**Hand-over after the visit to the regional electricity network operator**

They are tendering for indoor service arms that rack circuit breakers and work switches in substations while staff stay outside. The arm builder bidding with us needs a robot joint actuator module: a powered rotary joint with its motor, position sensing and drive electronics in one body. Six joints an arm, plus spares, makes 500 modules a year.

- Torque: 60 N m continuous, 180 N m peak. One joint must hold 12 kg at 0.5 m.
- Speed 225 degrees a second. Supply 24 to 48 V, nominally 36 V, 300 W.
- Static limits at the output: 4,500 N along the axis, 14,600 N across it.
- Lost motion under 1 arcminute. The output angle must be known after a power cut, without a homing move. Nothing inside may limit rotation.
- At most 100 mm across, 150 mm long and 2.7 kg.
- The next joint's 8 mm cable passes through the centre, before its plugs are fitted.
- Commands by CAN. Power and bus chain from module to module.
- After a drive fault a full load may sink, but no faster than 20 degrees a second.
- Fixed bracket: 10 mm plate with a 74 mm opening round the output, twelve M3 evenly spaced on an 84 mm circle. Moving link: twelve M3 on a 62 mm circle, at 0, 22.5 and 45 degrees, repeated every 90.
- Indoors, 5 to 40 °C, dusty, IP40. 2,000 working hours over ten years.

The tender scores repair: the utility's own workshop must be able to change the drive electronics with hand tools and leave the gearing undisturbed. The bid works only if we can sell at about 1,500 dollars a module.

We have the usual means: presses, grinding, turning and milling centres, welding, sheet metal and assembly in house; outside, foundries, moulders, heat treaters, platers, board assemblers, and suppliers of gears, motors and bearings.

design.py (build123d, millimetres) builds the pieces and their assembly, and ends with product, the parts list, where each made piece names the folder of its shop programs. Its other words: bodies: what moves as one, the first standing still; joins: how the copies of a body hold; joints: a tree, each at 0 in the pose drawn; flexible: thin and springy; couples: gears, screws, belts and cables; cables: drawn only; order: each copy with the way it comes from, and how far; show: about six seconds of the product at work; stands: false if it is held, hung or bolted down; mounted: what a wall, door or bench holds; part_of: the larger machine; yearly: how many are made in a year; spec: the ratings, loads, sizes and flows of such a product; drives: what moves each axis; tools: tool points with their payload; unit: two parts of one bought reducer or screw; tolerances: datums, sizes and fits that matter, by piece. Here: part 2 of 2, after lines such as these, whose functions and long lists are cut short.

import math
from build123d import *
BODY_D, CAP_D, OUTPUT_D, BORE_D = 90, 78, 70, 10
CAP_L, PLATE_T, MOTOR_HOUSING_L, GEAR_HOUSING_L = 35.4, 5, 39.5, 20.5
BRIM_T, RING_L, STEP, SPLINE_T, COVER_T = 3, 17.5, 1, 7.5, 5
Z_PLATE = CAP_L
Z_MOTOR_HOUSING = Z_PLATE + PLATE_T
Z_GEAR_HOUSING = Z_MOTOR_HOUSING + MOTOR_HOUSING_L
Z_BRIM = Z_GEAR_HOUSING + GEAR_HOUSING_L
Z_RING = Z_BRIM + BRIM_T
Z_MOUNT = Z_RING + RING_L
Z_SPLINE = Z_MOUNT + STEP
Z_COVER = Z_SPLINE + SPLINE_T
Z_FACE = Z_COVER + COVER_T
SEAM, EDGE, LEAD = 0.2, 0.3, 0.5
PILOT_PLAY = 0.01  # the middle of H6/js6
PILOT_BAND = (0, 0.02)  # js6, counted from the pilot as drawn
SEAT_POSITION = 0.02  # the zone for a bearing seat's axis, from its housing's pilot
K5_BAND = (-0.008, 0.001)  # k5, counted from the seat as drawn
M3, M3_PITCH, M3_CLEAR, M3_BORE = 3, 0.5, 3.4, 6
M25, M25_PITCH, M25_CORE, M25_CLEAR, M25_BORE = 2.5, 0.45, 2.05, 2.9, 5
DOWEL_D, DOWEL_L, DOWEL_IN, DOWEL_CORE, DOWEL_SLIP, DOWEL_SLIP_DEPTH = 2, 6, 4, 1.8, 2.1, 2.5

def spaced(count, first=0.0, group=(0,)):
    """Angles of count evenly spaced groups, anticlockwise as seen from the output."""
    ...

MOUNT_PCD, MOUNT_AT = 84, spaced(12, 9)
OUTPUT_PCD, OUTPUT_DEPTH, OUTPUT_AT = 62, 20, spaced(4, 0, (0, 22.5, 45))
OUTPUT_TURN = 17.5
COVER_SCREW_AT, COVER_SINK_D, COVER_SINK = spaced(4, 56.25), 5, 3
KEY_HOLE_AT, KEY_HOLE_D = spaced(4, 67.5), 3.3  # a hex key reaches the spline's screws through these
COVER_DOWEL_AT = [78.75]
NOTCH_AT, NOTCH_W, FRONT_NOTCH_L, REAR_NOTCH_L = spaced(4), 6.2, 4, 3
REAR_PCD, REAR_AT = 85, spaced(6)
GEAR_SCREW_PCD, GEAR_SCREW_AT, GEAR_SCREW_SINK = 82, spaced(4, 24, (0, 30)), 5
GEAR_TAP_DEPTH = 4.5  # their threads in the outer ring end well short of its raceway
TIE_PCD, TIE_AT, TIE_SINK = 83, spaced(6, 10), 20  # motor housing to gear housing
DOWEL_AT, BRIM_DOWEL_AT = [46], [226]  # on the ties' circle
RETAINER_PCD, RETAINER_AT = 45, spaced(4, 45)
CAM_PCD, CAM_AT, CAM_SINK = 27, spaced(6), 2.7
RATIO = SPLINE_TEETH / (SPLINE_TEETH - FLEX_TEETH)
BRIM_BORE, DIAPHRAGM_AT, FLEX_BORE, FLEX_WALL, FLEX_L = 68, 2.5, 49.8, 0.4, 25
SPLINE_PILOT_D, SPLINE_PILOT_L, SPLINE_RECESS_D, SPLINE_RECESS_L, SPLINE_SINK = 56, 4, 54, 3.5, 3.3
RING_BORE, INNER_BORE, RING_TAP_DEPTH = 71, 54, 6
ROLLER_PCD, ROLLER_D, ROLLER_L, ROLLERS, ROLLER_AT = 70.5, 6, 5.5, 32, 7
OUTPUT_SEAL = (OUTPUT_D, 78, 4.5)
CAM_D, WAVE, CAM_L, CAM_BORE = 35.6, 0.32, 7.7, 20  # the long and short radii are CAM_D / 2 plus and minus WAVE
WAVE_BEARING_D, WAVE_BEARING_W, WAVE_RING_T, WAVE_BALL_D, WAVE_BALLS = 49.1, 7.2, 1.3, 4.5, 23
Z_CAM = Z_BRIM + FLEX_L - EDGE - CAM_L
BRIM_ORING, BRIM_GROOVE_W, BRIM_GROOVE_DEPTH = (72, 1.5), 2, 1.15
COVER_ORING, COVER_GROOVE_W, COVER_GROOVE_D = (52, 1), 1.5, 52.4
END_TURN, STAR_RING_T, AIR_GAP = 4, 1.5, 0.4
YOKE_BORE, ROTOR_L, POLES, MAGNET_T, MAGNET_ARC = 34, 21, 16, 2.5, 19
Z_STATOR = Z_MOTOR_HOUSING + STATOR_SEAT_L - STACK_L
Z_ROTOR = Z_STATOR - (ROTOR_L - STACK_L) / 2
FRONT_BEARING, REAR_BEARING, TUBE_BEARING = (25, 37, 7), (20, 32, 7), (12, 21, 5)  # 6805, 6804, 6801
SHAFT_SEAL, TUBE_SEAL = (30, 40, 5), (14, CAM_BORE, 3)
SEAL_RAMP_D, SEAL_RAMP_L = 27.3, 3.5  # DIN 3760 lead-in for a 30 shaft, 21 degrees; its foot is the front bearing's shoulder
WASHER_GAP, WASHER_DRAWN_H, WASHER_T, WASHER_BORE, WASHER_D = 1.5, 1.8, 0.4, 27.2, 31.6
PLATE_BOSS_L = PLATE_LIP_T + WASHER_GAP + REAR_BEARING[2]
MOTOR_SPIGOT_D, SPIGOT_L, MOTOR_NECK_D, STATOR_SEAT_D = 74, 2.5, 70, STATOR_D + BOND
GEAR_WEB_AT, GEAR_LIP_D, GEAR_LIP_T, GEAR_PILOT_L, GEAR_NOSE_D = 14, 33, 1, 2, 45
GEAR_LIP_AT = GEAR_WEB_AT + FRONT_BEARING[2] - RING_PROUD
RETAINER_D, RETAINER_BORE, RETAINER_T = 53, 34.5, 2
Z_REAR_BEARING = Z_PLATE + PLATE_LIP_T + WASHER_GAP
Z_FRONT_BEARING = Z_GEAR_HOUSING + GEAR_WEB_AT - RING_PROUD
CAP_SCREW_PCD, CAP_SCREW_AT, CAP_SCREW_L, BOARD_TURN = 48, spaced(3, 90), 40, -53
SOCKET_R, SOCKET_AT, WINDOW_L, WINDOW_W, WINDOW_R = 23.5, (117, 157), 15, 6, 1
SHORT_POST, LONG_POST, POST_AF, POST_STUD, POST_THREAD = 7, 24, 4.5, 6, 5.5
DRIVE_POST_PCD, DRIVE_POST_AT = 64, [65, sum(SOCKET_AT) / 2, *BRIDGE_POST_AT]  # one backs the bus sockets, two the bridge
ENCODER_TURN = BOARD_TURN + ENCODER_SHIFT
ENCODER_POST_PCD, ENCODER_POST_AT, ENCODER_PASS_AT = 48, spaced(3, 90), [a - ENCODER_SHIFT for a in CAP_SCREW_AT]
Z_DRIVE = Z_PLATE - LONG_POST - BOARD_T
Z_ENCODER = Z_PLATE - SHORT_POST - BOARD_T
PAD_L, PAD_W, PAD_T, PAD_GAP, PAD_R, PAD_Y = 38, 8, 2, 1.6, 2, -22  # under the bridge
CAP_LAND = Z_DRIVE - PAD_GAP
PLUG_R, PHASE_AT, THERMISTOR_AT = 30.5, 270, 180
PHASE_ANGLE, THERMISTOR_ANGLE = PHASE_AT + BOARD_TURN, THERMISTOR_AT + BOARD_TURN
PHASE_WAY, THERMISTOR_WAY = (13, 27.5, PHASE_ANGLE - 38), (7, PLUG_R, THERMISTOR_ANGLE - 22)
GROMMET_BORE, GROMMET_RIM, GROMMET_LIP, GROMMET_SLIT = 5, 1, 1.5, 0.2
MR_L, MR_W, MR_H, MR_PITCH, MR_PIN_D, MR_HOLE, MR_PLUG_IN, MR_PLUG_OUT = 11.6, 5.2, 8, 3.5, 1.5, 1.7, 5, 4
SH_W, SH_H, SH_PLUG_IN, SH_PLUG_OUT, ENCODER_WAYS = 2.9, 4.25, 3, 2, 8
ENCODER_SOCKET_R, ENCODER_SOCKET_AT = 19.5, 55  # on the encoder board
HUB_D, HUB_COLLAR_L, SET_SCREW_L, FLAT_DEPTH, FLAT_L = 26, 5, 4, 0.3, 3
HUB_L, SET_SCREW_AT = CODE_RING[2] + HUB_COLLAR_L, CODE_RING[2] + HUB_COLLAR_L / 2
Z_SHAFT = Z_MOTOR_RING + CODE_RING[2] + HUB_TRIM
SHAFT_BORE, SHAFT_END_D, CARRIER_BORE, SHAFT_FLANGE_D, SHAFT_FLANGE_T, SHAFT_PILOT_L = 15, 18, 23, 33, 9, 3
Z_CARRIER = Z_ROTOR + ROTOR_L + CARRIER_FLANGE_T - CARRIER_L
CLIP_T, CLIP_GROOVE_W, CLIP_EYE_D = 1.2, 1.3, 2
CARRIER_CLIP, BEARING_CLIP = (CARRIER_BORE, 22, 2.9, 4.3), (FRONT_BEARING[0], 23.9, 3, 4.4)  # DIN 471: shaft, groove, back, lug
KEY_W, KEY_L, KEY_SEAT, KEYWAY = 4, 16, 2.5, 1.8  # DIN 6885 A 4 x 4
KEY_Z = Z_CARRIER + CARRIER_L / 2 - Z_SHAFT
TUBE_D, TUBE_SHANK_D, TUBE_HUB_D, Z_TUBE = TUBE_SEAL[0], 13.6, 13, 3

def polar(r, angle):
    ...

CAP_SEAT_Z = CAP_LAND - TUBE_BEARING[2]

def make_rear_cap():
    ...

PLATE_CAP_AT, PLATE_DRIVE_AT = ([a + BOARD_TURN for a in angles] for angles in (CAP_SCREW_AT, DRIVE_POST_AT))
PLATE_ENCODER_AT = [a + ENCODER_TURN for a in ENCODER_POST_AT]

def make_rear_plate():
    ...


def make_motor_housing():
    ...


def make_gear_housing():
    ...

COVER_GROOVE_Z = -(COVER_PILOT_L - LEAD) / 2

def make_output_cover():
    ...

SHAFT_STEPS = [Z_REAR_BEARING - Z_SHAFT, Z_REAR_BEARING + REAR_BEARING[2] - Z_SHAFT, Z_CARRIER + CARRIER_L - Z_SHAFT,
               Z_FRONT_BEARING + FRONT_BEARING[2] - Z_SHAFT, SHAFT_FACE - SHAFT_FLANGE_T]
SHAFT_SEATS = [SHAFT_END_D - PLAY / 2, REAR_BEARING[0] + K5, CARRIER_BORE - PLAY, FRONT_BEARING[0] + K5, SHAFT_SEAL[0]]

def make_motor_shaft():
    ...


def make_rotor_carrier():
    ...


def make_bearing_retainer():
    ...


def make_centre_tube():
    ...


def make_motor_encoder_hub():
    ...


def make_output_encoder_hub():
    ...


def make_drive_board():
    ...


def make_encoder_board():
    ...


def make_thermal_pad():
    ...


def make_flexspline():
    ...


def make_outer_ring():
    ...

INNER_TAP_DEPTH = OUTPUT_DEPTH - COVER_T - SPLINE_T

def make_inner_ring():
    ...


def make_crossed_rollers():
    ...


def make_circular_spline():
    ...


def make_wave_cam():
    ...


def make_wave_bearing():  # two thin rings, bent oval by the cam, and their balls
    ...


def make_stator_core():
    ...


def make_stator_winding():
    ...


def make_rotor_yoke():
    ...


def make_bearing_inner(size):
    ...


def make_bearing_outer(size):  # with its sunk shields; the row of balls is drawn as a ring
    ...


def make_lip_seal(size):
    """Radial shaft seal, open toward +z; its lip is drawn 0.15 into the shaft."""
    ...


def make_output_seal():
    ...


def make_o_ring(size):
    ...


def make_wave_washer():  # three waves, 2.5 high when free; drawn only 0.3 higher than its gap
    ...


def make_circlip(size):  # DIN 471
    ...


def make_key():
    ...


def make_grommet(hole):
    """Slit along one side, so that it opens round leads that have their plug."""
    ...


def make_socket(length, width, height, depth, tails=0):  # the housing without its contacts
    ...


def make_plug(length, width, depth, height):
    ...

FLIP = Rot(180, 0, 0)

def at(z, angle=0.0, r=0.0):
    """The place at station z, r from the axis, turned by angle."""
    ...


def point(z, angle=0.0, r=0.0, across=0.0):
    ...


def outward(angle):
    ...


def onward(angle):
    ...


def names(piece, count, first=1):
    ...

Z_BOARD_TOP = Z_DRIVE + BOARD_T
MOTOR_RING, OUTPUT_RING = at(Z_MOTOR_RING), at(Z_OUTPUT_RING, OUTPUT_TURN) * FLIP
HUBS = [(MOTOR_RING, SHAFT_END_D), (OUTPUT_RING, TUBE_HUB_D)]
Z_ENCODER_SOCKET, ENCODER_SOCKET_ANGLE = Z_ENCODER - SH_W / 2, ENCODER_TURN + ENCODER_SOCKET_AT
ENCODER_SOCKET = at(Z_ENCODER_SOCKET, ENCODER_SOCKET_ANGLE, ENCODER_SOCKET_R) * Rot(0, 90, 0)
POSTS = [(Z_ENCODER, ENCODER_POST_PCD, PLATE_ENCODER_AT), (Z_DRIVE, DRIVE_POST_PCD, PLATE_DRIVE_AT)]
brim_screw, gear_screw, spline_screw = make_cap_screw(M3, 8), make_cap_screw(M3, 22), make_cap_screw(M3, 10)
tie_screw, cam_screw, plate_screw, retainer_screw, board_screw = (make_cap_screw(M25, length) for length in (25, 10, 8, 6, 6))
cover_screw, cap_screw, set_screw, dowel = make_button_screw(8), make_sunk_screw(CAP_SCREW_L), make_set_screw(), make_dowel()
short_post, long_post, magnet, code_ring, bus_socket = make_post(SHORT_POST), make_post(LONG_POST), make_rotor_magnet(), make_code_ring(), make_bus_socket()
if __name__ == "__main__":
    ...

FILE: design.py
    signal_socket = make_socket(ENCODER_WAYS + 2, SH_W, SH_H, SH_PLUG_IN)
    signal_plug = make_plug(ENCODER_WAYS + 2, SH_W, SH_PLUG_IN, SH_PLUG_OUT)
    assembly = Compound(children=[
        at(Z_GEAR_HOUSING) * make_gear_housing(),  # Gear housing-1
        at(Z_MOTOR_HOUSING) * make_motor_housing(),  # Motor housing-1
        at(Z_PLATE) * make_rear_plate(),  # Rear plate-1
        at(0, BOARD_TURN) * make_rear_cap(),  # Rear cap-1
        at(Z_COVER, OUTPUT_TURN) * make_output_cover(),  # Output cover-1
        at(Z_TUBE, OUTPUT_TURN) * make_centre_tube(),  # Centre tube-1
        at(Z_SHAFT) * make_motor_shaft(),  # Motor shaft-1
        at(Z_CARRIER) * make_rotor_carrier(),  # Rotor carrier-1
        at(Z_FRONT_BEARING - RETAINER_T) * make_bearing_retainer(),  # Bearing retainer-1
        MOTOR_RING * make_motor_encoder_hub(),  # Motor encoder hub-1
        OUTPUT_RING * make_output_encoder_hub(),  # Output encoder hub-1
        at(Z_DRIVE, BOARD_TURN) * make_drive_board(),  # Drive board-1
        at(Z_ENCODER, ENCODER_TURN) * make_encoder_board(),  # Encoder board-1
        at(CAP_LAND, BOARD_TURN) * Pos(0, PAD_Y, 0) * make_thermal_pad(),  # Thermal pad-1
        at(Z_BRIM) * make_flexspline(),  # Flexspline-1
        at(Z_RING) * make_outer_ring(),  # Output bearing outer ring-1
        at(Z_RING + STEP, OUTPUT_TURN) * make_inner_ring(),  # Output bearing inner ring-1
        at(Z_RING + ROLLER_AT) * make_crossed_rollers(),  # Crossed rollers-1
        at(Z_SPLINE, OUTPUT_TURN) * make_circular_spline(),  # Circular spline-1
        at(Z_CAM) * make_wave_cam(),  # Wave generator cam-1
        at(Z_CAM + CAM_L - WAVE_BEARING_W) * make_wave_bearing(),  # Wave generator bearing-1
        at(Z_MOUNT - OUTPUT_SEAL[2]) * make_output_seal(),  # Output seal-1
        at(Z_STATOR) * make_stator_core(),  # Stator core-1
        at(Z_STATOR) * make_stator_winding(),  # Stator winding-1
        at(Z_ROTOR) * make_rotor_yoke(),  # Rotor yoke-1
        *[at(Z_ROTOR, a) * magnet for a in spaced(POLES)],  # Rotor magnet
        *[place * code_ring for place in (MOTOR_RING, OUTPUT_RING)],  # Encoder magnet
        at(Z_FRONT_BEARING) * make_bearing_inner(FRONT_BEARING),  # Front bearing inner-1
        at(Z_FRONT_BEARING) * make_bearing_outer(FRONT_BEARING),  # Front bearing outer-1
        at(Z_REAR_BEARING) * make_bearing_inner(REAR_BEARING),  # Rear bearing inner-1
        at(Z_REAR_BEARING) * make_bearing_outer(REAR_BEARING),  # Rear bearing outer-1
        at(CAP_SEAT_Z) * make_bearing_inner(TUBE_BEARING),  # Tube bearing inner-1
        at(CAP_SEAT_Z) * make_bearing_outer(TUBE_BEARING),  # Tube bearing outer-1
        at(Z_GEAR_HOUSING + GEAR_LIP_AT + GEAR_LIP_T) * make_lip_seal(SHAFT_SEAL),  # Shaft seal-1
        at(Z_CAM + CAM_L - TUBE_SEAL[2]) * make_lip_seal(TUBE_SEAL),  # Tube seal-1
        at(Z_BRIM + BRIM_GROOVE_DEPTH / 2) * make_o_ring(BRIM_ORING),  # Brim O-ring-1
        at(Z_COVER + COVER_GROOVE_Z) * make_o_ring(COVER_ORING),  # Cover O-ring-1
        at(Z_REAR_BEARING - WASHER_GAP / 2) * make_wave_washer(),  # Wave washer-1
        at(Z_CARRIER - CLIP_T) * make_circlip(CARRIER_CLIP),  # Carrier circlip-1
        at(Z_FRONT_BEARING - CLIP_T) * make_circlip(BEARING_CLIP),  # Bearing circlip-1
        at(Z_SHAFT + KEY_Z, 0, CARRIER_BORE / 2 - KEY_SEAT) * make_key(),  # Key-1
        *[at(z + DOWEL_IN - DOWEL_L, DOWEL_AT[0], TIE_PCD / 2) * dowel for z in (Z_MOTOR_HOUSING, Z_GEAR_HOUSING)],  # Dowel
        at(Z_BRIM - DOWEL_IN, BRIM_DOWEL_AT[0], TIE_PCD / 2) * dowel,  # Dowel-3
        at(Z_COVER - DOWEL_IN, OUTPUT_TURN + COVER_DOWEL_AT[0], OUTPUT_PCD / 2) * dowel,  # Dowel-4
        *[at(Z_BRIM, a, MOUNT_PCD / 2) * FLIP * brim_screw for a in NOTCH_AT],  # Brim screw
        *[at(Z_COVER - SPLINE_SINK, OUTPUT_TURN + a, OUTPUT_PCD / 2) * spline_screw for a in KEY_HOLE_AT],  # Spline screw
        *[at(Z_GEAR_HOUSING + GEAR_SCREW_SINK, a, GEAR_SCREW_PCD / 2) * FLIP * gear_screw for a in GEAR_SCREW_AT],  # Gear screw
        *[at(Z_CAM + CAM_L - CAM_SINK, a, CAM_PCD / 2) * cam_screw for a in CAM_AT],  # Cam screw
        *[at(Z_FRONT_BEARING - RETAINER_T, a, RETAINER_PCD / 2) * FLIP * retainer_screw for a in RETAINER_AT],  # Retainer screw
        *[at(Z_MOTOR_HOUSING + TIE_SINK, a, TIE_PCD / 2) * FLIP * tie_screw for a in TIE_AT],  # Housing screw
        *[at(Z_PLATE + REAR_NOTCH_L, a, REAR_PCD / 2) * FLIP * plate_screw for a in REAR_AT],  # Plate screw
        *[at(Z_FACE - COVER_SINK, OUTPUT_TURN + a, OUTPUT_PCD / 2) * cover_screw for a in COVER_SCREW_AT],  # Cover screw
        *[at(0, a, CAP_SCREW_PCD / 2) * FLIP * cap_screw for a in PLATE_CAP_AT],  # Cap screw
        *[at(z, a, pcd / 2) * FLIP * board_screw for z, pcd, angles in POSTS for a in angles],  # Board screw
        *[place * Pos(d / 2 - FLAT_DEPTH + SET_SCREW_L, 0, SET_SCREW_AT) * Rot(0, 90, 0) * set_screw for place, d in HUBS],  # Set screw
        *[at(Z_PLATE - SHORT_POST, a, ENCODER_POST_PCD / 2) * short_post for a in PLATE_ENCODER_AT],  # Short standoff
        *[at(Z_PLATE - LONG_POST, a, DRIVE_POST_PCD / 2) * long_post for a in PLATE_DRIVE_AT],  # Long standoff
        at(Z_PLATE, PHASE_WAY[2], PHASE_WAY[1]) * make_grommet(PHASE_WAY[0]),  # Phase grommet-1
        at(Z_PLATE, THERMISTOR_WAY[2], THERMISTOR_WAY[1]) * make_grommet(THERMISTOR_WAY[0]),  # Thermistor grommet-1
        *[at(Z_DRIVE, BOARD_TURN + a, SOCKET_R) * bus_socket for a in SOCKET_AT],  # Bus socket
        at(Z_BOARD_TOP, PHASE_ANGLE, PLUG_R) * make_socket(MR_L, MR_W, MR_H, MR_PLUG_IN, tails=3),  # Phase socket-1
        at(Z_BOARD_TOP + MR_H, PHASE_ANGLE, PLUG_R) * make_plug(MR_L, MR_W, MR_PLUG_IN, MR_PLUG_OUT),  # Phase plug-1
        at(Z_BOARD_TOP, THERMISTOR_ANGLE, PLUG_R) * make_socket(4, SH_W, SH_H, SH_PLUG_IN),  # Thermistor socket-1
        at(Z_BOARD_TOP + SH_H, THERMISTOR_ANGLE, PLUG_R) * make_plug(4, SH_W, SH_PLUG_IN, SH_PLUG_OUT),  # Thermistor plug-1
        *[place * signal_socket for place in (at(Z_BOARD_TOP, BOARD_TURN, PLUG_R), ENCODER_SOCKET)],  # Encoder socket
        *[place * Pos(0, 0, SH_H) * signal_plug for place in (at(Z_BOARD_TOP, BOARD_TURN, PLUG_R), ENCODER_SOCKET)],  # Encoder plug
    ])

FRONT, REAR = [0, -1, 0], [0, 1, 0]
GEAR = "strain wave reducer unit, size 20 hat type, high-torque grade, 80:1, with crossed roller bearing"  # 81:1 with the flexspline held
MOTOR = "frameless motor kit 76 x 20, 16 poles, 36 V 300 W, 0.094 N m/A, 0.194 ohm, 0.35 mH, 1 N m at 10.6 A, 3 N m at 32 A peak, with 10 k thermistor"
ALLOY = "aluminium 6061-T6"


def tapped(d, pitch, pcd, angles, z0, z1):
    return [{"male": False, "d": d, "pitch": pitch, "from": [*polar(pcd / 2, a), z0], "to": [*polar(pcd / 2, a), z1]} for a in angles]


def post_threads(length):
    return [{"male": False, "d": M25, "pitch": M25_PITCH, "from": [0, 0, 0], "to": [0, 0, POST_THREAD]},
            {"male": True, "d": M25, "pitch": M25_PITCH, "from": [0, 0, length], "to": [0, 0, length + POST_STUD]}]


def fine_bore(d, z, **more):
    return {"at": [d / 2, 0, z], "size": "H6", **more}


def centring(face_z, pilot_d, dowel_at, *bores):
    """A housing's datums (flange face, pilot and dowel hole), with the bands of its pilot and bores."""
    pilot = [(pilot_d - PILOT_PLAY) / 2, 0, face_z + 2 * LEAD]
    face, dowel = [0, TIE_PCD / 2 - NOTCH_W / 2, face_z], [*polar((TIE_PCD + DOWEL_D) / 2, dowel_at[0]), face_z - 2 * LEAD]
    return {"datums": [face, pilot, dowel], "features": [{"at": pilot, "size": PILOT_BAND}, *bores]}


FRONT_SEAT = [SHAFT_SEATS[3] / 2, 0, SHAFT_STEPS[3] - FRONT_BEARING[2] / 2]
FRONT_SHOULDER, KEYSEAT_FLANK = [(SHAFT_SEATS[3] + SEAL_RAMP_D) / 4, 0, SHAFT_STEPS[3]], [(CARRIER_BORE - KEY_SEAT) / 2, KEY_W / 2, KEY_Z]


def put(copies, way=None, travel=None):
    step = {"put": [copies] if isinstance(copies, str) else copies}
    return {**step, "from": way, "travel": travel} if way else step


def plug_in(plug, angle, lift):
    """Hanging on its leads, it swings in from the board's rim, then goes back into its socket."""
    return {"put": [plug], "path": [[0, -lift, 0], [PLUG_SWING * v for v in outward(angle)]]}


Z_STAR, Z_GROMMET = Z_STATOR - END_TURN - STAR_RING_T, Z_PLATE - GROMMET_LIP
Z_PHASE_PLUG, Z_SH_PLUG = Z_BOARD_TOP + MR_H + MR_PLUG_OUT, Z_BOARD_TOP + SH_H + SH_PLUG_OUT
PLUG_SWING, LEAD_BEND = 9, (Z_GROMMET - Z_PHASE_PLUG) / 2


def motor_lead(d, finish, way, in_grommet, plug_angle, plug_top, across):
    """From the winding through a grommet, round the axis in a loose S, to its plug."""
    (_, r, angle), (out, side) = way, in_grommet
    run = [angle + math.degrees((side + LEAD_BEND) / r), plug_angle + math.degrees((across - LEAD_BEND) / PLUG_R)]
    return {"d": d, "finish": finish, "through": [*[["housing", point(z, angle, r + out, side), REAR] for z in (Z_STAR, Z_GROMMET)],
                                                  *[["housing", point(Z_GROMMET - LEAD_BEND, a, lane + out), onward(a)] for a, lane in zip(run, (r, PLUG_R))],
                                                  ["housing", point(plug_top, plug_angle, PLUG_R, across), REAR]]}


def encoder_lead(across):
    """Out of the encoder board's plug, back round the axis, and into the drive board's."""
    middle = (ENCODER_SOCKET_ANGLE + BOARD_TURN) / 2 + math.degrees(across / PLUG_R)
    return {"d": 0.7, "finish": "grey plastic", "through": [
        ["housing", point(Z_ENCODER_SOCKET, ENCODER_SOCKET_ANGLE, ENCODER_SOCKET_R + SH_H + SH_PLUG_OUT, across), outward(ENCODER_SOCKET_ANGLE)],
        ["housing", point(Z_ENCODER_SOCKET, middle, PLUG_R + 1.5 + 0.8 * across), onward(middle + 180)],
        ["housing", point(Z_SH_PLUG, BOARD_TURN, PLUG_R, across), REAR]]}


product = {
    "name": "Robot joint actuator module, 90 mm, 60 N m",
    "yearly": 500,
    "pieces": {
        "Gear housing": {"folder": "gear_housing", "material": ALLOY, "finish": "aluminium"},
        "Motor housing": {"folder": "motor_housing", "material": ALLOY, "finish": "aluminium"},
        "Rear plate": {"folder": "rear_plate", "material": ALLOY, "finish": "aluminium"},
        "Rear cap": {"folder": "rear_cap", "material": ALLOY, "finish": "aluminium"},
        "Output cover": {"folder": "output_cover", "material": ALLOY, "finish": "aluminium"},
        "Centre tube": {"folder": "centre_tube", "material": "alloy steel 42CrMo4", "finish": "blackened steel"},
        "Motor shaft": {"folder": "motor_shaft", "material": "alloy steel 42CrMo4", "finish": "steel"},
        "Rotor carrier": {"folder": "rotor_carrier", "material": "aluminium 7075-T6", "finish": "aluminium"},
        "Bearing retainer": {"folder": "bearing_retainer", "material": "stainless steel 304", "finish": "stainless steel"},
        "Motor encoder hub": {"folder": "motor_encoder_hub", "material": ALLOY, "finish": "aluminium"},
        "Output encoder hub": {"folder": "output_encoder_hub", "material": ALLOY, "finish": "aluminium"},
        "Drive board": {"folder": "drive_board", "material": "FR4", "finish": "green"},
        "Encoder board": {"folder": "encoder_board", "material": "FR4", "finish": "green"},
        "Thermal pad": {"folder": "thermal_pad", "material": "silicone", "finish": "light blue rubber"},
        "Flexspline": {"bought": GEAR, "material": "steel", "finish": "steel", "grams": 80},
        "Output bearing outer ring": {"bought": GEAR, "material": "steel", "finish": "blackened steel", "grams": 255,
                                      "threads": tapped(M3, M3_PITCH, MOUNT_PCD, MOUNT_AT, RING_L, 0) + tapped(M3, M3_PITCH, MOUNT_PCD, NOTCH_AT, 0, RING_TAP_DEPTH)
                                      + tapped(M3, M3_PITCH, GEAR_SCREW_PCD, GEAR_SCREW_AT, 0, GEAR_TAP_DEPTH)},
        "Output bearing inner ring": {"bought": GEAR, "material": "steel", "finish": "steel", "grams": 175,
                                      "threads": tapped(M3, M3_PITCH, OUTPUT_PCD, OUTPUT_AT + KEY_HOLE_AT, RING_L, RING_L - INNER_TAP_DEPTH)},
        "Crossed rollers": {"bought": GEAR, "material": "steel", "finish": "steel", "grams": 40},
        "Circular spline": {"bought": GEAR, "material": "steel", "finish": "steel", "grams": 95,
                            "threads": tapped(M25, M25_PITCH, OUTPUT_PCD, COVER_SCREW_AT, SPLINE_T, 0)},
        "Wave generator cam": {"bought": GEAR, "material": "steel", "finish": "steel", "grams": 38},
        "Wave generator bearing": {"bought": GEAR, "material": "steel", "finish": "steel", "grams": 28},
        "Output seal": {"bought": "rotary lip seal 70 x 78 x 4.5 FKM", "material": "rubber FKM", "finish": "#5c504d rubber", "grams": 7},
        "Stator core": {"bought": MOTOR, "material": "steel", "finish": "dark grey steel", "grams": 265},
        "Stator winding": {"bought": MOTOR, "material": "copper", "finish": "copper", "grams": 150},
        "Rotor yoke": {"bought": MOTOR, "material": "steel", "finish": "steel", "grams": 59},
        "Rotor magnet": {"bought": MOTOR, "material": "NdFeB", "finish": "nickel", "grams": 2.8},
        "Encoder magnet": {"bought": "nonius code ring 34.5 x 20 x 1.5, 32 and 31 pole pairs of 1.5 mm, on a steel back", "material": "ferrite", "finish": "dark grey", "grams": 4.5},
        "Front bearing inner": {"bought": "BEARING 6805"},
        "Front bearing outer": {"bought": "BEARING 6805"},
        "Rear bearing inner": {"bought": "BEARING 6804"},
        "Rear bearing outer": {"bought": "BEARING 6804"},
        "Tube bearing inner": {"bought": "BEARING 6801"},
        "Tube bearing outer": {"bought": "BEARING 6801"},
        "Shaft seal": {"bought": "rotary lip seal 30 x 40 x 5 FKM", "material": "rubber FKM", "finish": "#5c504d rubber", "grams": 4},
        "Tube seal": {"bought": "rotary lip seal 14 x 20 x 3 NBR", "material": "rubber NBR", "finish": "black rubber", "grams": 1},
        "Brim O-ring": {"bought": "ORING 72x1.5", "material": "rubber NBR"},
        "Cover O-ring": {"bought": "ORING 52x1", "material": "rubber NBR"},
        "Wave washer": {"bought": "wave spring washer 31.6 x 27.2 x 0.4, 2.5 free, 45 N at 1.5", "material": "spring steel", "finish": "blackened steel", "grams": 0.6, "flexible": True},
        "Carrier circlip": {"bought": "circlip DIN 471 23 x 1.2", "material": "spring steel", "finish": "blackened steel", "grams": 1.6, "flexible": True},
        "Bearing circlip": {"bought": "circlip DIN 471 25 x 1.2", "material": "spring steel", "finish": "blackened steel", "grams": 1.9, "flexible": True},
        "Key": {"bought": "parallel key DIN 6885 A 4 x 4 x 16", "material": "steel C45", "finish": "steel", "grams": 2},
        "Dowel": {"bought": "ISO2338 2x6"},
        "Brim screw": {"bought": "ISO4762 M3x8", "finish": "blackened steel"},
        "Spline screw": {"bought": "ISO4762 M3x10", "finish": "blackened steel"},
        "Gear screw": {"bought": "ISO4762 M3x22", "finish": "blackened steel"},
        "Cam screw": {"bought": "ISO4762 M2.5x10", "finish": "blackened steel"},
        "Retainer screw": {"bought": "ISO4762 M2.5x6", "finish": "blackened steel"},
        "Housing screw": {"bought": "ISO4762 M2.5x25", "finish": "blackened steel"},
        "Plate screw": {"bought": "ISO4762 M2.5x8", "finish": "stainless steel"},
        "Cover screw": {"bought": "ISO7380 M2.5x8", "finish": "stainless steel"},
        "Cap screw": {"bought": "ISO10642 M2.5x40", "finish": "stainless steel"},
        "Board screw": {"bought": "ISO4762 M2.5x6", "finish": "stainless steel"},
        "Set screw": {"bought": "ISO4026 M2.5x4", "finish": "stainless steel"},
        "Short standoff": {"bought": "hexagon standoff M2.5 x 7, male-female", "material": "brass", "finish": "brass", "grams": 1, "threads": post_threads(SHORT_POST)},
        "Long standoff": {"bought": "hexagon standoff M2.5 x 24, male-female", "material": "brass", "finish": "brass", "grams": 3.6, "threads": post_threads(LONG_POST)},
        "Phase grommet": {"bought": "slit sleeve grommet, bore 5, for a 13 hole in a 7 wall", "material": "rubber NBR", "finish": "black rubber", "grams": 1.5},
        "Thermistor grommet": {"bought": "slit sleeve grommet, bore 5, for a 7 hole in a 7 wall", "material": "rubber NBR", "finish": "black rubber", "grams": 0.3},
        "Bus socket": {"bought": "connector Amass XT30 (2+2) PB-M, 15 A, power and CAN", "material": "PA6", "finish": "black plastic", "grams": 1.6},
        "Phase socket": {"bought": "connector Amass MR30PB-M, 3 poles, 15 A, 30 A peak", "material": "PA6", "finish": "yellow plastic", "grams": 1.2},
        "Phase plug": {"bought": "plug Amass MR30-FB, 3 poles, 15 A, 30 A peak", "material": "PA6", "finish": "yellow plastic", "grams": 1.2},
        "Thermistor socket": {"bought": "connector JST SH, 2 poles", "material": "PA6", "finish": "white plastic", "grams": 0.1},
        "Thermistor plug": {"bought": "plug JST SHR-02V", "material": "PA6", "finish": "white plastic", "grams": 0.1},
        "Encoder socket": {"bought": "connector JST SH, 8 poles", "material": "PA6", "finish": "white plastic", "grams": 0.2},
        "Encoder plug": {"bought": "plug JST SHR-08V", "material": "PA6", "finish": "white plastic", "grams": 0.1},
    },
    # Rollers and balls stand with their outer rings, and the whole flexible bearing turns with the cam
    "bodies": {
        "housing": ["Gear housing-1"],
        "output": ["Output cover-1", "Circular spline-1", "Output bearing inner ring-1", "Centre tube-1", "Output encoder hub-1", "Encoder magnet-2", "Set screw-2",
                   "Tube bearing inner-1", "Cover O-ring-1", "Dowel-4", *names("Spline screw", 4), *names("Cover screw", 4)],
        "rotor": ["Motor shaft-1", "Rotor carrier-1", "Rotor yoke-1", *names("Rotor magnet", POLES), "Key-1", "Carrier circlip-1", "Bearing circlip-1",
                  "Front bearing inner-1", "Rear bearing inner-1", "Motor encoder hub-1", "Encoder magnet-1", "Set screw-1", "Wave generator cam-1", "Wave generator bearing-1",
                  "Tube seal-1", *names("Cam screw", 6)],
    },
    "joins": [
        ["Stator core-1", "Motor housing-1", "glue"], ["Rotor yoke-1", "Rotor carrier-1", "glue"],
        ["Encoder magnet-1", "Motor encoder hub-1", "glue"], ["Encoder magnet-2", "Output encoder hub-1", "glue"], ["Thermal pad-1", "Rear cap-1", "glue"],
        # Retaining compound fills the carrier's seat and keyway, so that it has no lash; key and circlip back it up
        ["Rotor carrier-1", "Motor shaft-1", "glue"],
        ["Centre tube-1", "Output cover-1", "press"], ["Wave generator cam-1", "Motor shaft-1", "press"],
        ["Front bearing inner-1", "Motor shaft-1", "press"], ["Rear bearing inner-1", "Motor shaft-1", "press"], ["Tube bearing outer-1", "Rear cap-1", "press"],
        # The seals' rubber jackets are 0.2 over their seats, and are drawn at the seats' size
        ["Output seal-1", "Output bearing outer ring-1", "press"], ["Shaft seal-1", "Gear housing-1", "press"], ["Tube seal-1", "Wave generator cam-1", "press"],
        # The dowels are m6 in reamed H7, a light drive fit, and the next piece shuts them in
        ["Dowel-1", "Motor housing-1", "press"], ["Dowel-2", "Gear housing-1", "press"], ["Dowel-3", "Gear housing-1", "press"], ["Dowel-4", "Circular spline-1", "press"],
        *[[socket, "Drive board-1", "solder"] for socket in ("Bus socket-1", "Bus socket-2", "Phase socket-1", "Thermistor socket-1", "Encoder socket-1")],
        ["Encoder socket-2", "Encoder board-1", "solder"],
        ["Phase plug-1", "Phase socket-1", "press"], ["Thermistor plug-1", "Thermistor socket-1", "press"],
        ["Encoder plug-1", "Encoder socket-1", "press"], ["Encoder plug-2", "Encoder socket-2", "press"],
    ],
    "joints": [
        {"name": "output", "type": "hinge", "on": "housing", "moves": "output", "at": point(Z_RING + ROLLER_AT), "axis": FRONT},
        {"name": "rotor", "type": "hinge", "on": "housing", "moves": "rotor", "at": point(Z_FRONT_BEARING), "axis": FRONT},
    ],
    "couples": [{"follows": "rotor", "drive": "output", "ratio": RATIO, "between": ["Wave generator bearing-1", "Circular spline-1"], "unit": True}],
    # the gear bears 61 N m on average and 96 at starts and stops, so the drive's current limit is set to 16.8 A, which is 96 N m.
    # The drive holds the speed to 225 degrees a second and its input to 300 W, which at 60 N m leaves 190. The winding itself gives 225 there from 36 V.
    "drives": [{"joint": "output", "by": ["Stator core-1", "Rotor yoke-1"], "rated": 60, "peak": 180, "speed": 225, "brake": False}],
    "tools": [{"on": "Output cover-1", "at": point(Z_FACE), "payload_kg": 12}],
    # Rails. Bus: 24 to 48 V, 36 V nominal, 8 A rated and 15 A peak, from the robot through either XT30 (2+2) socket; the other chains it on, with CAN.
    #   12 V, 0.3 A: LM5164 on the drive board, from the bus, for gate driver and encoder board. 3.3 V, 0.2 A: AP63203, from 12 V, for controller and CAN.
    #   5 V, 0.12 A: AP63205 on the encoder board, from 12 V, for its two sensors, and through an MCP1700 for their 3.3 V buffers and the memory.
    # Motor: 10.6 A rated in the phases, and 16.8 A at the drive's limit. DRV8353 and six 100 V MOSFETs at 40 kHz with 1 milliohm shunts, MR30 plug, three PTFE leads of 1 mm2.
    #   Link: 24 ceramic and two polymer capacitors, all 100 V, behind a suppressor that clamps at 82 V.
    # Winding thermistor: controller input PA4, 2-pole SH plug, two leads. The bridge's thermistor is on the board, at PA5.
    # Motor and output encoders: two iC-MU150 on the controller's SPI, 8-pole SH plugs, eight leads from board to board.
    #   Memory: 25LC040A on the encoder board, on the same SPI, for address, current limit and both zero angles.
    #   Leads: 12 V, ground, clock, data in, data out and three selects. The winding stays shorted until the memory has been read.
    # No brake, fan or stop button. A stop command over CAN slows the joint and holds it under power. In reset, on a fault and above 53 V
    #   the three low MOSFETs short the winding, and 60 N m sink at 11 degrees a second, or 16 with a hot winding. Fuse, contactor and braking clamp are the robot's.
    # No lead crosses the turning joint, and the bore stays free for the next joint's cable.
    "cables": [
        *[motor_lead(1.7, f"{colour} plastic", PHASE_WAY, (1.5 * k, 0.5 if k else -0.6), PHASE_ANGLE, Z_PHASE_PLUG, k * MR_PITCH)
          for k, colour in ((-1, "red"), (0, "yellow"), (1, "black"))],
        *[motor_lead(0.7, "white plastic", THERMISTOR_WAY, (side, 0), THERMISTOR_ANGLE, Z_SH_PLUG, side) for side in (-0.5, 0.5)],
        *[encoder_lead(k - (ENCODER_WAYS - 1) / 2) for k in range(ENCODER_WAYS)],
    ],
    "order": [
        put("Gear housing-1"),
        put("Shaft seal-1", FRONT, 15), put("Dowel-3", FRONT, 15),
        put(["Front bearing inner-1", "Front bearing outer-1"], REAR, 30), put("Motor shaft-1", FRONT, 85), put("Bearing circlip-1", REAR, 70),
        put("Bearing retainer-1", REAR, 70), put(names("Retainer screw", 4), REAR, 25), put("Key-1", outward(0), 45),
        {"group": "rotor", "steps": [put("Rotor carrier-1"), put(["Rotor yoke-1", *names("Rotor magnet", POLES)], REAR, 30)]},
        put("@rotor", REAR, 55), put("Carrier circlip-1", REAR, 30),
        {"group": "gear", "steps": [  # the unit is delivered with its eight screws and its output seal fitted
            put(["Flexspline-1", "Output bearing outer ring-1", "Crossed rollers-1", "Output bearing inner ring-1", "Circular spline-1", "Wave generator cam-1", "Wave generator bearing-1"]),
            put(names("Brim screw", 4), REAR, 15), put(names("Spline screw", 4), FRONT, 20), put("Output seal-1", FRONT, 20),
            put("Tube seal-1", FRONT, 15), put("Dowel-4", FRONT, 10), put("Brim O-ring-1", REAR, 10)]},
        put("@gear", FRONT, 35),  # the cam is pushed home with the shaft's rear end on an anvil
        put(names("Cam screw", 6), FRONT, 25), put(names("Gear screw", 8), REAR, 85),  # tightened crosswise while the shaft is turned slowly
        put("Dowel-2", REAR, 55),
        {"group": "motor", "steps": [put("Motor housing-1"), put(["Stator core-1", "Stator winding-1"], REAR, 45), put("Dowel-1", REAR, 10)]},
        put("@motor", REAR, 60), put(names("Housing screw", 6), REAR, 60),
        put(["Rear bearing inner-1", "Rear bearing outer-1"], REAR, 20),
        {"group": "plate", "steps": [put("Rear plate-1"), put("Wave washer-1", FRONT, 15)]},
        put("@plate", REAR, 20), put(names("Plate screw", 6), REAR, 20),  # the motor's two plugs pass the bare holes
        put(["Phase grommet-1", "Thermistor grommet-1"], REAR, 15),  # opened round the leads and pushed in
        {"group": "motor encoder", "steps": [put("Motor encoder hub-1"), put("Encoder magnet-1", REAR, 10)]},
        put("@motor encoder", REAR, 15), put("Set screw-1", outward(0), 45),  # only nipped up
        {"group": "cover", "steps": [put("Output cover-1"), put("Centre tube-1", REAR, 15), put("Cover O-ring-1", REAR, 135)]},
        put("@cover", FRONT, 135), put(names("Cover screw", 4), FRONT, 15),
        put(names("Short standoff", 3), REAR, 45),
        {"group": "encoder board", "steps": [put("Encoder board-1"), put("Encoder socket-2", REAR, 10), put("Encoder plug-2", outward(ENCODER_SOCKET_ANGLE), 10)]},
        put("@encoder board", REAR, 35), put(names("Board screw", 3), REAR, 30),  # then the motor hub is drawn back onto the feeler and locked
        {"group": "output encoder", "steps": [put("Output encoder hub-1"), put("Encoder magnet-2", FRONT, 10)]},
        put("@output encoder", REAR, 30), put("Set screw-2", outward(OUTPUT_TURN), 45),  # with the ring on the feeler
        put(names("Long standoff", 4), REAR, 45),
        {"group": "drive", "steps": [put("Drive board-1"), put(names("Bus socket", 2), REAR, 10),
                                     put(["Phase socket-1", "Thermistor socket-1", "Encoder socket-1"], FRONT, 10)]},
        put("@drive", REAR, 25), put(names("Board screw", 4, 4), REAR, 20),
        plug_in("Phase plug-1", PHASE_ANGLE, MR_PLUG_IN + 1), plug_in("Thermistor plug-1", THERMISTOR_ANGLE, SH_PLUG_IN + 1), plug_in("Encoder plug-1", BOARD_TURN, SH_PLUG_IN + 1),
        {"group": "cap", "steps": [put("Rear cap-1"), put(["Tube bearing inner-1", "Tube bearing outer-1"], FRONT, 40), put("Thermal pad-1", FRONT, 35)]},
        put("@cap", REAR, 45), put(names("Cap screw", 3), REAR, 45),
    ],
    "show": [{"move": {"output": 90}, "seconds": 1}, {"move": {"output": -90}, "seconds": 1.4}, {"move": {"output": 270}, "seconds": 1.8, "steady": True},
             {"move": {"output": 0}, "seconds": 2}],
    # The pilots and seats that centre the cam in the gear, and the seat whose grip holds the motor's code ring at its gap
    "tolerances": {
        "Gear housing": centring(GEAR_HOUSING_L, BRIM_BORE, BRIM_DOWEL_AT, fine_bore(MOTOR_SPIGOT_D, SPIGOT_L),
                                 fine_bore(FRONT_BEARING[1], GEAR_WEB_AT + FRONT_BEARING[2] / 2, position=SEAT_POSITION)),
        "Motor housing": centring(MOTOR_HOUSING_L, MOTOR_SPIGOT_D, DOWEL_AT, fine_bore(STATOR_SEAT_D, SPIGOT_L)),
        "Rear plate": centring(PLATE_T, STATOR_SEAT_D, DOWEL_AT, fine_bore(REAR_BEARING[1], PLATE_BOSS_L - REAR_BEARING[2] / 2, position=SEAT_POSITION)),
        "Motor shaft": {"datums": [FRONT_SHOULDER, FRONT_SEAT, KEYSEAT_FLANK], "features": [{"at": FRONT_SEAT, "size": K5_BAND}]},
    },
    "stands": False,
    "mounted": ["Output bearing outer ring-1"],
    "part_of": "robot arm",
    "spec": {
        "size": [BODY_D, Z_FACE, BODY_D], "grams": 2320, "volts": 36, "watts": 300,
        "mates": [["Output bearing outer ring-1", "PCD 84"], ["Output bearing outer ring-1", "M3"], ["Output cover-1", "PCD 62"], ["Output bearing inner ring-1", "M3"]],
        "loads": [{"joint": "output", "newton_metres": 60}, {"on": "Output cover-1", "newtons": 4500, "way": REAR, "at": point(Z_FACE, 90, OUTPUT_PCD / 2)},
                  {"on": "Output bearing inner ring-1", "newtons": 14600, "way": [0, 0, -1], "at": point(Z_RING + ROLLER_AT)}],
    },
}
